**Swivel snap hook for 13 mm straps**

**Who needs it and why**
- Makers of bags, lanyards and light dog leads need a small hook that joins a strap to a ring. The user clips it on and off with one hand.
- The strap must not stay twisted, so the hook turns freely on its strap eye.

**Must fit**
- Strap: 13 mm webbing, folded round the eye and sewn to itself.
- Rings: closed rings of round wire, up to 5 mm thick.

**Targets**
- Length: 65 mm at most. Mass: 25 g at most.
- Pull: 120 N without lasting bend; breaks at no less than 400 N.
- Opening: by one thumb, with 12 N at most. It shuts by itself.
- Rough handling: whatever the thumb pushes survives 80 N, both inwards and at the end of its travel.
- Swivel: full turns in both directions, also under load.

**Environment and use**
- Outdoors all year, in rain and frost. No sea water.
- Not for climbing, lifting or personal safety.

**Look**
- An even, bright gold colour, with no cracks, bare metal or tool marks in view.

**Volume and cost**
- 300,000 a year.
- Factory cost: €0.70 at most, finished and assembled.

**Who makes it**
- A medium-sized maker of bag and pet hardware. It has presses, wire and strip forming, turning and milling, metal casting, plastic moulding, polishing, plating and assembly benches. Forgings, sintered parts, fasteners and special finishes can be bought in.

# The design

**What the brief asks of the metal**

A jerk on a lead goes above its steady pull, so I size the load path at 150 N, not 120 N. I take 100 N for a hard thumb, not 80 N. The ring pulls on the hook's crown, beside its back, so the back is bent as well as stretched. That sets the back's section.

The look sets a second rule. Bright plating cracks when the metal under it is formed, so every piece is finished loose and nothing is bent or riveted afterwards.

**Choosing the gate, the swivel and the metal**

| Choice | Option | Verdict |
|---|---|---|
| Gate | Hinged, swinging inwards | A ring that presses on it from outside opens it, and its free end needs room to swing past a 5 mm wire, so the hook must grow |
| | **Sliding bolt** | Needs no swing room; a sideways push from the ring doesn't open it |
| Swivel | Solid post riveted over the eye | Cracks the plating and closes the way in for the bolt |
| | **Hollow post with a screw** | Holds the eye, and bolt and spring go in through it |
| Metal | Brass | The same shapes weigh 21 × 8.5/6.6 = 27 g, over the limit, and the metal costs more |
| | Moulded acetal | Yields near 65 MPa; the hook sees more |
| | **Die-cast zinc** | 21 g, little machining, plates well |

The bolt is 20.7 mm long and the fixed mouth only 9.6 mm, so the bolt can't enter from the front unless the hook is bent shut later. It goes in from the rear. The button can't follow it through the post, so it is a separate piece, fitted through a slot in the barrel.

**A hook bent by its own ring**

The inside of the hook leaves 6.1 mm between the shut bolt and the hook's back, enough for a 5 mm wire. The ring settles 4 mm off the bolt's axis, 7.3 mm from the middle of the back. The back is an oval, 6 by 5.3 mm:

- Bending: 150 × 7.3 / 18.7 mm³ = 59 MPa
- Tension: 150 / 25 mm² = 6 MPa

Together that is 65 MPa, where a back of 5.1 mm would see 84. The curve may raise it to about 75, against a yield of about 220. The tip is 5 mm across and covers the 4.2 mm nose of the bolt.

**A gate that must not jam**

The thumb pushes up to 7.8 mm off the bolt's axis, which tips the bolt in its bore. The slot's lips wedge it a little, so it locks at a friction of guide length / (2.2 × height). With 10.95 mm of guide when shut, that is 10.95 / (2.2 × 7.8) = 0.64. Dry metal can reach 0.45. A button 1 mm higher, on a tail 1.2 mm shorter, would lock at 0.50 and need near 20 N when dry.

This settles the stroke at 5.8 mm. Using the full 9.6 mm mouth in the same length would cost 3.8 mm of guide, and the bolt would lock at 0.42. The shorter stroke still passes a 5 mm wire.

The bolt runs with 0.3 mm of play in a 4.5 mm bore, before plating. The slot is 2.3 mm wide, narrower than the bolt, so the bolt can't leave sideways. Its walls keep the button from turning.

**Finding room for the spring**

The spring is 17.7 mm long when shut. Its ends sit in a 6.5 mm pocket in the bolt's tail and a 5 mm cup in the screw. Without these pockets the hook would be 11.5 mm longer, about 66 mm, and miss its limit.

The wire is 0.35 mm, the coil 2.5 mm outside, with 23 active coils. The rate is 70,000 × 0.35⁴ / (8 × 2.15³ × 23) = 0.57 N/mm. From 21.2 mm free, that gives 2.0 N shut and 5.3 N open. At full stroke the spring is 11.9 mm long and about 9.1 mm solid. Its shear stress is then about 850 MPa, so it is pressed solid once beforehand to keep its length.

**Holding the button without forming it**

A tenon on the button drops into a mortise in the bolt. A bought 1 × 8 mm slotted spring pin, pressed along the bolt's axis, passes through both. It goes in through the post and leaves no mark in view.

The button's heel meets the slot's end 4.1 mm from the axis. A 100 N push on the crown then twists the button by 100 × (7.8 − 4.1) = 370 N·mm, which passes through the tenon and pin. Beside the pin hole it bends the tenon with 370 / 1.8 mm³ = 206 MPa, against a yield of about 220. The hole's notches and the pin's seat still have to be worked out.

**A swivel that is never clamped**

The screw's head seats on the post, not on the eye. The post is 5.7 mm long and the eye's collar 5.3 mm, so 0.4 mm of end play is left, or 0.3 mm after plating. The M5 × 0.5 thread leaves a post wall of 0.8 mm: 150 / 14.6 mm² = 10 MPa.

Under load the collar drags on the head with about 150 N × 3.6 mm × 0.45 = 0.24 N·m. High-strength thread lock holds several times that. The head is a plain dome, gripped in padded jaws.

**A strap seat with round corners**

The eye is a D of 4.3 mm round section, 28.3 mm wide. The bar's straight part is 2 × (12 − 5.5) = 13 mm, between corners of 3.35 mm inside radius. With the bar 3.8 mm further out, these corners would leave only 10.5 mm, and the webbing's edges would ride 0.2 mm up them. Corners tight enough for a 13 mm flat out there would have an inside radius under 1 mm, a notch in a cast ring.

**Making 300,000 a year**

The cost aim and the volume favour casting to shape, with drilling only where a hole must be true.

| Piece | Material | Process | What it asks of the shape |
|---|---|---|---|
| Body | Zinc alloy | Die cast, drilled, tapped | Parted in the hook's plane; slides form bore and slot. One 4.5 mm drill makes the bore and the thread's core hole |
| Bolt | Zinc alloy | Die cast, drilled | Tapered mortise and pocket |
| Button | Zinc alloy | Die cast, drilled | Tenon formed whole in a slide, so no seam crosses it |
| Eye | Zinc alloy | Die cast | Round section needs no draft; the cored hole tapers |
| Swivel screw | Brass C260 | Cold headed, thread rolled | Thread stops short of the head; the post's mouth is relieved for it |
| Spring | Stainless 304 | Coiled | Closed ends |
| Button pin | Stainless 420 | Bought, ISO 8752 | 1.1 mm holes, which plating brings down to size |

Zinc pieces and screw are polished and plated gold; the mating threads stay bare.

**Putting it together**

1. Push the bolt in through the post, nose first.
2. Drop the button's tenon through the slot into the mortise.
3. Support the nose and press the pin in through the post.
4. Drop in the spring, with a trace of grease.
5. Slip the eye over the post.
6. Put thread lock on the screw, hold its head and spin the body on.

**Check against the brief**

| Target | Verdict |
|---|---|
| 65 mm, 25 g | Met: 54 mm, 21 g |
| 13 mm webbing | Met: the bar is straight for 13 mm |
| 5 mm ring wire | Met: 5.8 mm opening; 6.1 mm inside |
| 120 N | Met by calculation for short pulls: about 60 MPa in the hook and at most 60 × (12 − 3.25) / 7.8 = 67 MPa in the eye's bar, against a yield of about 220; to be tested. Creep under a lasting pull has yet to be worked out |
| 400 N | To be tested: about 200 MPa in the hook and at most 224 in the eye's bar, against a strength near 280 |
| 12 N to open | Met by calculation when greased: about 6 N. Not shown when dry: if the bore runs dry and the thumb pushes on the crown, it takes 2.0 / (1 − 0.45 × 2.2 × 7.8 / 10.95) = 6.8 N to start and about 10 N fully open, or 11 N at a friction of 0.5. That leaves under a tenth for the spring's tolerance, which must be set before release |
| 80 N on the button | To be tested |
| Swivel | Met: full turns, 0.3 mm end play; drag under load to be tested |
| Shuts by itself | To be tested; the spring still presses with 2.0 N when shut |
| Rain and frost | To be tested |
| Look | To be judged on samples; nothing is formed after plating. The shut bolt's tail reaches 1.5 mm behind the slot's rear end, which hides the bare steel spring; a longer slot and a shorter tail would leave 0.9 mm of it in view |
| €0.70 | Not costed; served by zinc castings, a headed screw and a standard pin |

Weak spots, all still open:

- Zinc creeps, so the hook shouldn't hang fully loaded for long or take endless hard tugs. It also turns brittle in frost. A dog that snaps the hook can run into traffic, so the back is 6 mm deep and not 5.1: 65 MPa instead of 84, for about 0.4 g. Jerks in the cold and repeated tugs must still show whether zinc will do.
- The tenon has only 0.39 mm of metal on each side of the pin hole. I estimate that it begins to yield at about 170 N if the button is pulled outwards. The buyer must say what outward pull to expect; a higher one needs a thicker tenon.
- The shut bolt begins to yield at an estimated 135 N sideways at mid-mouth, less than a 150 N jerk. It needs more metal beside the mortise, or a tip that holds its nose.
- The button stands only 3.4 mm above the barrel. A higher one would give the thumb more to push on, but bring the gate near to jamming when dry. If thumbs slip off it in trials, it must grow together with the bolt's guide.

design.py (build123d, millimetres) builds the pieces and their assembly, and ends with product, the parts list, where each made piece names the folder of its shop programs. Its other words: bodies: what moves as one, the first standing still; joins: how the copies of a body hold; joints: a tree, each at 0 in the pose drawn; stops: copies that meet at the end of a range; springs: their two ends; order: each copy with the way it comes from, and how far; show: about six seconds of the product at work; stands: false if it is held, hung or bolted down; mounted: what a wall, door or bench holds; carries: the load of its use; yearly: how many are made in a year; spec: the ratings, loads, sizes and flows of such a product.

FILE: design.py
import math

from build123d import *


# The bolt slides along Y, the hook lies in the XY plane, and y = 0 is the barrel's rear shoulder.
# Sizes are before plating. Bolt and spring go in from the rear, through the hollow swivel post.
# Body
BARREL_D, BARREL_L, BARREL_EDGE, SHOULDER_EDGE = 8.8, 16.1, 0.6, 0.4
TIP_Y, TIP_D, TIP_EDGE = 25.7, 5, 0.4
ROOT_BLEND = 1.5
THROAT_X, THROAT_R, THROAT_L, THROAT_CROWN = -8.2, 3, 6.2, 0.2  # the room inside the hook; its wall is crowned for draft
# Hook sections from root to tip: outer edge, inner edge, thickness, fullness (2 is round)
HOOK = [
    ((-3.6, 2.8), (-0.5, 16.2), 5.6, 2.6),
    ((-5.0, 7.6), (-3.0, 16.2), 5.6, 2.8),
    ((-7.9, 10.2), (-5.4, 16.2), 5.6, 2.8),
    ((-11.1, 12.9), (-7.2, 16.9), 5.5, 2.5),
    ((-13.7, 17.0), (-8.2, 19.1), 5.4, 2.3),
    ((-14.3, 22.4), (-8.3, 22.1), 5.3, 2.2),
    ((-12.2, 27.9), (-7.3, 24.9), 5.3, 2.2),
    ((-7.7, 31.3), (-5.7, 26.5), 5.3, 2.2),
    ((-2.5, 32.3), (-4.0, 26.9), 5.2, 2.2),
    ((1.5, 29.6), (-2.8, 26.6), 5.1, 2.1),
    ((TIP_D / 2, TIP_Y), (-TIP_D / 2, TIP_Y), TIP_D, 2),
]
BORE_D = 4.5  # drilled right through; it is also the thread's core hole
SLOT_W, SLOT_END, SLOT_CORNER, SLOT_DRAFT = 2.3, 6.5, 0.4, 1
POST_D, POST_L, POST_ROOT = 6.6, 5.7, 0.2  # the screw's head seats on the post's end, which sets the eye's end play
THREAD_D, THREAD_PITCH, THREAD_L = 5, 0.5, 5.3  # M5 x 0.5
RELIEF_D, RELIEF_L = 5.2, 0.9  # in the post's mouth, for the run-out of the screw's thread

# Swivel screw
HEAD_D, HEAD_RIM, HEAD_H, HEAD_EDGE, HEAD_UNDER_EDGE = 8.5, 1.5, 2.7, 0.7, 0.4
SHANK_D, SHANK_L, SHANK_ROOT, SHANK_CHAMFER, RUN_OUT = 4.68, 4.5, 0.2, 0.15, 0.5  # the diameter is that before rolling
CUP_D, CUP_L = 2.8, 5  # the shank is hollow for the spring

# Eye; the inside of its bar seats 13 mm webbing
COLLAR_D, COLLAR_FACE_D, COLLAR_L, COLLAR_BLEND = 10.2, 7.7, 5.3, 0.4
HOLE_D, HOLE_DRAFT, HOLE_CHAMFER = 6.9, 1, 0.1
WIRE_D, RING_R, RING_Y, BAR_Y, CORNER_R = 4.3, 12, -14.1, -19.6, 5.5

# Bolt
BOLT_D, NOSE_EDGE = 4.2, 0.5
TAIL_Y, TAIL_CHAMFER, STROKE = 5, 0.15, 5.8  # the stroke ends short of the full mouth, so that the tail is long enough to guide
POCKET_D, POCKET_L, POCKET_DRAFT = 2.9, 6.5, 1  # the tail is hollow for the spring
POCKET_END = TAIL_Y + POCKET_L
MORTISE_PLAY, FLOOR_PLAY = 0.2, 0.15  # a side round the button's tenon, and under it; the coats take 0.08 of each

# Button
BUTTON_D, BUTTON_X, BUTTON_Y = 9, 4.9, 13
BUTTON_RIM, BUTTON_H, BUTTON_EDGE, BUTTON_DRAFT = 1.8, 2.9, 0.5, 2
NECK_T, NECK_L = 2, 3.4
NECK_FRONT, NECK_EDGE, NECK_BLEND = 16.7, 0.4, 0.2
SOLE_X, HEEL_X, HEEL_LEAN = 2.3, 4.1, 2  # the heel meets the slot's end with its outer edge, which spares the tenon
TENON_L, TENON_R, TENON_DRAFT = 4, 1.2, 1.5  # as thick as the neck at its root; its tip is round about the pin
TENON_Y = NECK_FRONT - TENON_L

# Button pin: ISO 8752 slotted spring pin 1 x 8, on the bolt's axis, through the pocket's floor and the tenon into the nose
PIN_L, PIN_WALL, PIN_SLIT, PIN_CHAMFER, PIN_PROUD = 8, 0.2, 0.2, 0.15, 0.8  # its rear end stands inside the spring
PIN_HOLE_D, PIN_HOLE_L, PIN_LEAD_D = 1.1, 7.5, 1.4  # the coats bring the holes into the pin's 1 H12

# Spring
SPRING_D, SPRING_WIRE, SPRING_COILS, SPRING_FREE = 2.5, 0.35, 23, 21.2
SEAT_Y = SHANK_L - POST_L - CUP_L
SPRING_L = POCKET_END - SEAT_Y

WORKING_LOAD, THUMB_FORCE = 150, 100  # newtons
END_PLAY = POST_L - COLLAR_L
AXIS_Z = COLLAR_D / 2


def tan(degrees):
    return math.tan(math.radians(degrees))


def across(y):
    """The plane square to the bolt's axis at y, facing the hook."""
    return Plane((0, y, 0), x_dir=(1, 0, 0), z_dir=(0, 1, 0))


def oval(width, thick, fullness):
    """An ellipse at fullness 2."""
    ways = [Vector(0, -1).rotate(Axis.Z, angle) for angle in range(0, 360, 15)]
    points = [way / (abs(way.X) ** fullness + abs(way.Y) ** fullness) ** (1 / fullness) for way in ways]
    points = [(p.X * width / 2, p.Y * thick / 2) for p in points]
    return Face(Wire(Edge.make_spline(points, periodic=True, parameters=list(range(len(points) + 1)))))


def body_outside():
    """Hook, barrel and post."""
    with BuildPart() as body:
        # Hook
        for outer, inner, thick, fullness in HOOK:
            span = Vector(outer) - Vector(inner)
            with BuildSketch(Plane(Vector(inner) + span / 2, x_dir=span, z_dir=(span.Y, -span.X))):
                add(oval(span.length, thick, fullness))
        loft()
        fillet(body.faces().filter_by(Plane.XZ).edges(), TIP_EDGE)
        # Barrel, blended into the hook's root and then faced off by the throat
        with BuildSketch(across(0)):
            Circle(BARREL_D / 2)
        extrude(amount=BARREL_L + THROAT_L / 2)
        fillet(body.edges(Select.NEW), ROOT_BLEND)
        for side in (-1, 0, 1):
            draft = abs(side) * THROAT_CROWN
            with BuildSketch(Plane((THROAT_X - draft, BARREL_L - draft, side * AXIS_Z))):
                RectangleRounded(2 * BARREL_D, THROAT_L + 2 * draft, THROAT_R + draft, align=Align.MIN)
        loft(mode=Mode.SUBTRACT)
        fillet(body.edges(Select.NEW), BARREL_EDGE)
        fillet(body.edges().sort_by(Axis.Y)[0], SHOULDER_EDGE)
        # Swivel post
        with BuildSketch(across(0)):
            Circle(POST_D / 2)
        extrude(amount=-POST_L)
        fillet(body.faces().filter_by(Plane.XZ).sort_by(Axis.Y)[1].inner_wires().edges(), POST_ROOT)
    return body.part


def slot():
    """The neck's slot, open at the barrel's front. It is narrowest at the bore, where its lips guide the bolt."""
    with BuildPart() as blade:
        with BuildSketch(Plane.YZ.offset(BORE_D / 2 - 1)):
            with Locations((SLOT_END, 0)):
                RectangleRounded(BARREL_L + 1 - SLOT_END, SLOT_W, SLOT_CORNER, align=(Align.MIN, Align.CENTER))
        extrude(amount=BARREL_D / 2, taper=-SLOT_DRAFT)
    return blade.part


def make_body():
    with BuildPart() as body:
        add(body_outside())
        with Locations(Plane.XZ.offset(POST_L)):
            Hole(BORE_D / 2, POST_L + BARREL_L + 1)
            CounterBoreHole(THREAD_D / 2, RELIEF_D / 2, RELIEF_L, THREAD_L)
        add(slot(), mode=Mode.SUBTRACT)
    return body.part


def screw_profile():
    """Half the section of the screw as headed, with the head's underside at y = 0."""
    rim, shank, cup = HEAD_D / 2, SHANK_D / 2, CUP_D / 2
    floor, chamfered = SHANK_L - CUP_L, SHANK_L - SHANK_CHAMFER
    with BuildSketch() as profile:
        with BuildLine():
            Polyline((0, -HEAD_H), (0, floor), (cup, floor), (cup, chamfered), (cup + SHANK_CHAMFER, SHANK_L), (shank - SHANK_CHAMFER, SHANK_L),
                     (shank, chamfered), (shank, 0), (rim, 0), (rim, -HEAD_RIM))
            TangentArc((0, -HEAD_H), (rim, -HEAD_RIM), tangent=(1, 0))
        make_face()
        for corner, radius in (((rim, -HEAD_RIM), HEAD_EDGE), ((rim, 0), HEAD_UNDER_EDGE), ((shank, 0), SHANK_ROOT)):
            fillet(profile.vertices().sort_by_distance(corner)[0], radius)
    return profile.sketch


def make_screw():
    with BuildPart() as screw:
        revolve(screw_profile(), axis=Axis.Y)
        # Thread
        with BuildSketch(across(RUN_OUT)):
            Circle(THREAD_D / 2)
            Circle(SHANK_D / 2, mode=Mode.SUBTRACT)
        extrude(amount=SHANK_L - SHANK_CHAMFER - RUN_OUT)
    return screw.part


def pocket():
    with BuildPart() as room:
        with BuildSketch(across(TAIL_Y)):
            Circle(POCKET_D / 2)
        extrude(amount=POCKET_L, taper=POCKET_DRAFT)
    return room.part


def tenon(play=0, floor_play=0):
    """The button's tenon; with play, the bolt's mortise, whose round floor lines the pin's holes up."""
    with BuildPart() as tongue:
        with BuildSketch(Plane.YZ.offset(SOLE_X)):
            with Locations((TENON_Y + TENON_L / 2, 0)):
                RectangleRounded(TENON_L + 2 * play, NECK_T + 2 * play, NECK_EDGE + play)
        extrude(amount=-SOLE_X - BOLT_D / 2, taper=TENON_DRAFT)
        with BuildSketch(across(TAIL_Y)):
            Circle(TENON_R + floor_play)
            Rectangle(BOLT_D, BOLT_D, align=(Align.MIN, Align.CENTER))
        extrude(amount=TIP_Y - TAIL_Y, mode=Mode.INTERSECT)
    return tongue.part


def make_bolt(drilled=True):
    with BuildPart() as bolt:
        with BuildSketch(across(TAIL_Y)):
            Circle(BOLT_D / 2)
        extrude(amount=TIP_Y - TAIL_Y)
        fillet(bolt.faces().sort_by(Axis.Y)[-1].edges(), NOSE_EDGE)
        add(pocket(), mode=Mode.SUBTRACT)
        chamfer(bolt.faces().sort_by(Axis.Y)[0].edges(), TAIL_CHAMFER)
        add(tenon(MORTISE_PLAY, FLOOR_PLAY), mode=Mode.SUBTRACT)
        if drilled:
            with Locations(Plane.XZ.offset(-POCKET_END)):
                Hole(PIN_HOLE_D / 2, PIN_HOLE_L)
    return bolt.part


def make_button(drilled=True):
    rim = BUTTON_D / 2
    with BuildPart() as button:
        # Thumb disc
        with BuildSketch(Plane((BUTTON_X, BUTTON_Y, 0))) as disc:
            with BuildLine():
                Polyline((BUTTON_H, 0), (-rim * tan(BUTTON_DRAFT), 0), (0, rim), (BUTTON_RIM, rim))
                TangentArc((BUTTON_H, 0), (BUTTON_RIM, rim), tangent=(0, 1))
            make_face()
            fillet(disc.vertices().group_by(Axis.Y)[-1], BUTTON_EDGE)
        revolve(axis=Axis((0, BUTTON_Y, 0), (1, 0, 0)))
        # Neck, heel and tenon
        with BuildSketch(Plane.YZ.offset(SOLE_X)):
            with Locations((NECK_FRONT, 0)):
                RectangleRounded(NECK_L, NECK_T, NECK_EDGE, align=(Align.MAX, Align.CENTER))
        extrude(amount=BUTTON_X - SOLE_X)
        fillet(button.edges(Select.NEW), NECK_BLEND)
        with BuildSketch(Plane.YZ.offset(HEEL_X)):
            with Locations((SLOT_END + STROKE, 0)):
                RectangleRounded(NECK_L, NECK_T, NECK_EDGE, align=(Align.MIN, Align.CENTER))
        extrude(amount=SOLE_X - HEEL_X, taper=HEEL_LEAN)
        add(tenon())
        if drilled:
            with Locations(Plane.XZ.offset(-TENON_Y)):
                CounterSinkHole(PIN_HOLE_D / 2, PIN_LEAD_D / 2, TENON_L, 90)
    return button.part


def make_pin():
    """As fitted: it is 1.2 to 1.3 across when free, and closes to its holes."""
    with BuildPart() as pin:
        with BuildSketch(across(0)):
            Circle(PIN_HOLE_D / 2)
        extrude(amount=PIN_L)
        chamfer(pin.edges().filter_by(GeomType.CIRCLE), PIN_CHAMFER)
        with BuildSketch(across(0)):
            Circle(PIN_HOLE_D / 2 - PIN_WALL)
            Rectangle(PIN_SLIT, PIN_HOLE_D, align=(Align.CENTER, Align.MIN))
        extrude(amount=PIN_L, mode=Mode.SUBTRACT)
    return pin.part


def collar_hole():
    """Tapered from the barrel's side, where its mouth is chamfered to clear the post's root."""
    front, rear = -END_PLAY / 2, -POST_L + END_PLAY / 2
    mouth = HOLE_D / 2 + COLLAR_L * tan(HOLE_DRAFT)
    with BuildPart() as hole:
        with BuildSketch():
            Polygon((0, rear), (HOLE_D / 2, rear), (mouth, front - HOLE_CHAMFER), (mouth + HOLE_CHAMFER, front),
                    (mouth + HOLE_CHAMFER, 1), (0, 1), align=None)
        revolve(axis=Axis.Y)
    return hole.part


def make_eye():
    bar_x = math.sqrt(RING_R**2 - (BAR_Y - RING_Y) ** 2)
    with BuildPart() as eye:
        # D-ring
        with BuildLine() as path:
            ThreePointArc((-bar_x, BAR_Y), (0, RING_Y + RING_R), (bar_x, BAR_Y))
            Line((bar_x, BAR_Y), (-bar_x, BAR_Y))
            fillet(path.vertices(), CORNER_R)
        with BuildSketch(Plane.YZ):
            with Locations((BAR_Y, 0)):
                Circle(WIRE_D / 2)
        sweep(path=path.wire())
        # Collar
        face = COLLAR_FACE_D / 2
        with BuildSketch(Plane((0, -END_PLAY / 2, 0))):
            with BuildLine():
                Polyline((face, 0), (0, 0), (0, -COLLAR_L), (face, -COLLAR_L))
                ThreePointArc((face, 0), (COLLAR_D / 2, -COLLAR_L / 2), (face, -COLLAR_L))
            make_face()
        revolve(axis=Axis.Y)
        fillet(eye.edges(Select.NEW), COLLAR_BLEND)
        add(collar_hole(), mode=Mode.SUBTRACT)
    return eye.part


def make_spring():
    with BuildPart() as spring:
        with BuildSketch():
            Circle(SPRING_D / 2)
            Circle(SPRING_D / 2 - SPRING_WIRE, mode=Mode.SUBTRACT)
        extrude(amount=SPRING_L)
    return spring.part


if __name__ == "__main__":
    assembly = Compound(children=[
        Location((0, 0, AXIS_Z)) * make_body(),  # Body-1
        Location((0, 0, AXIS_Z)) * make_bolt(),  # Bolt-1
        Location((0, 0, AXIS_Z)) * make_button(),  # Button-1
        Location((0, POCKET_END - PIN_PROUD, AXIS_Z)) * make_pin(),  # Button pin-1
        Location((0, 0, AXIS_Z)) * make_eye(),  # Eye-1
        Location((0, -POST_L, AXIS_Z)) * make_screw(),  # Swivel screw, thread lock-1
        Location((0, SEAT_Y, AXIS_Z), (-90, 0, 0)) * make_spring(),  # Spring-1
    ])

THREAD = {"d": THREAD_D, "pitch": THREAD_PITCH}
product = {
    "name": "Swivel bolt snap",
    "yearly": 300000,
    "pieces": {
        "Body": {"folder": "body", "material": "zinc", "finish": "gold",
                 "threads": [{**THREAD, "male": False, "from": [0, RELIEF_L - POST_L, 0], "to": [0, THREAD_L - POST_L, 0]}]},
        "Bolt": {"folder": "bolt", "material": "zinc", "finish": "gold"},
        "Button": {"folder": "button", "material": "zinc", "finish": "gold"},
        "Button pin": {"bought": "ISO 8752 slotted spring pin 1 x 8", "material": "stainless steel 420", "finish": "stainless steel"},
        "Eye": {"folder": "eye", "material": "zinc", "finish": "gold"},
        "Swivel screw, thread lock": {"folder": "screw", "material": "brass C260", "finish": "gold",
                                      "threads": [{**THREAD, "male": True, "from": [0, RUN_OUT, 0], "to": [0, SHANK_L, 0]}]},
        "Spring": {"folder": "spring", "material": "stainless steel 304", "finish": "stainless steel"},  # hard-drawn spring wire
    },
    "bodies": {"body": ["Body-1", "Swivel screw, thread lock-1"], "bolt": ["Bolt-1", "Button-1", "Button pin-1"], "eye": ["Eye-1"]},
    "joins": [["Button pin-1", "Bolt-1", "press"], ["Button pin-1", "Button-1", "press"]],
    "joints": [
        {"name": "gate", "type": "slide", "on": "body", "moves": "bolt", "at": [0, TAIL_Y, AXIS_Z], "axis": [0, -1, 0], "range": [0, STROKE]},
        {"name": "swivel", "type": "hinge", "on": "body", "moves": "eye", "at": [0, -POST_L / 2, AXIS_Z], "axis": [0, 1, 0]},
    ],
    "stops": [
        {"joint": "gate", "at": 0, "between": ["Bolt-1", "Body-1"]},
        {"joint": "gate", "at": STROKE, "between": ["Button-1", "Body-1"]},
    ],
    "springs": [{"copy": "Spring-1", "from": ["body", [0, SEAT_Y, AXIS_Z]], "to": ["bolt", [0, POCKET_END, AXIS_Z]]}],
    # Every piece is finished loose. The button's pin is pressed in through the post, and the spring then goes in with a trace of grease.
    # The screw takes high-strength thread lock; padded jaws hold its plain head from both sides of the eye while the body is spun on.
    "order": [
        {"put": ["Body-1"]},
        {"put": ["Bolt-1"], "from": [0, -1, 0], "travel": 33},
        {"put": ["Button-1"], "from": [1, 0, 0], "travel": 7},
        {"put": ["Button pin-1"], "from": [0, -1, 0], "travel": 25},
        {"put": ["Spring-1"], "from": [0, -1, 0], "travel": 20},
        {"put": ["Eye-1"], "from": [0, -1, 0], "travel": 8},
        {"put": ["Swivel screw, thread lock-1"], "path": [[0, -6, 0], [0, 0, 10]]},
    ],
    "show": [
        {"move": {"gate": STROKE}, "seconds": 1.2},
        {"move": {"gate": 0}, "seconds": 0.4},
        {"move": {"swivel": 360}, "seconds": 2.8},
        {"move": {"gate": STROKE}, "seconds": 1.2},
        {"move": {"gate": 0}, "seconds": 0.4},
    ],
    "stands": False,
    "mounted": ["Eye-1"],  # it hangs from a strap round the eye's bar and is fixed to nothing
    "carries": [{"on": ["Body-1"], "newtons": WORKING_LOAD, "way": [0, 1, 0]}],
    "spec": {
        "size": [28.5, 54, 10],
        "grams": 21,
        "use": "held, outdoor",
        "work": [{"drive": "gate", "by": "finger", "out": "gate", "travel": STROKE}],  # the thumb moves the bolt directly
        "loads": [
            {"on": "Body-1", "newtons": WORKING_LOAD, "way": [0, 1, 0], "at": [*HOOK[-3][1], AXIS_Z]},
            {"joint": "gate", "newtons": THUMB_FORCE},
            {"on": "Button-1", "newtons": THUMB_FORCE, "way": [-1, 0, 0], "at": [BUTTON_X + BUTTON_H, BUTTON_Y, AXIS_Z]},
        ],
    },
}
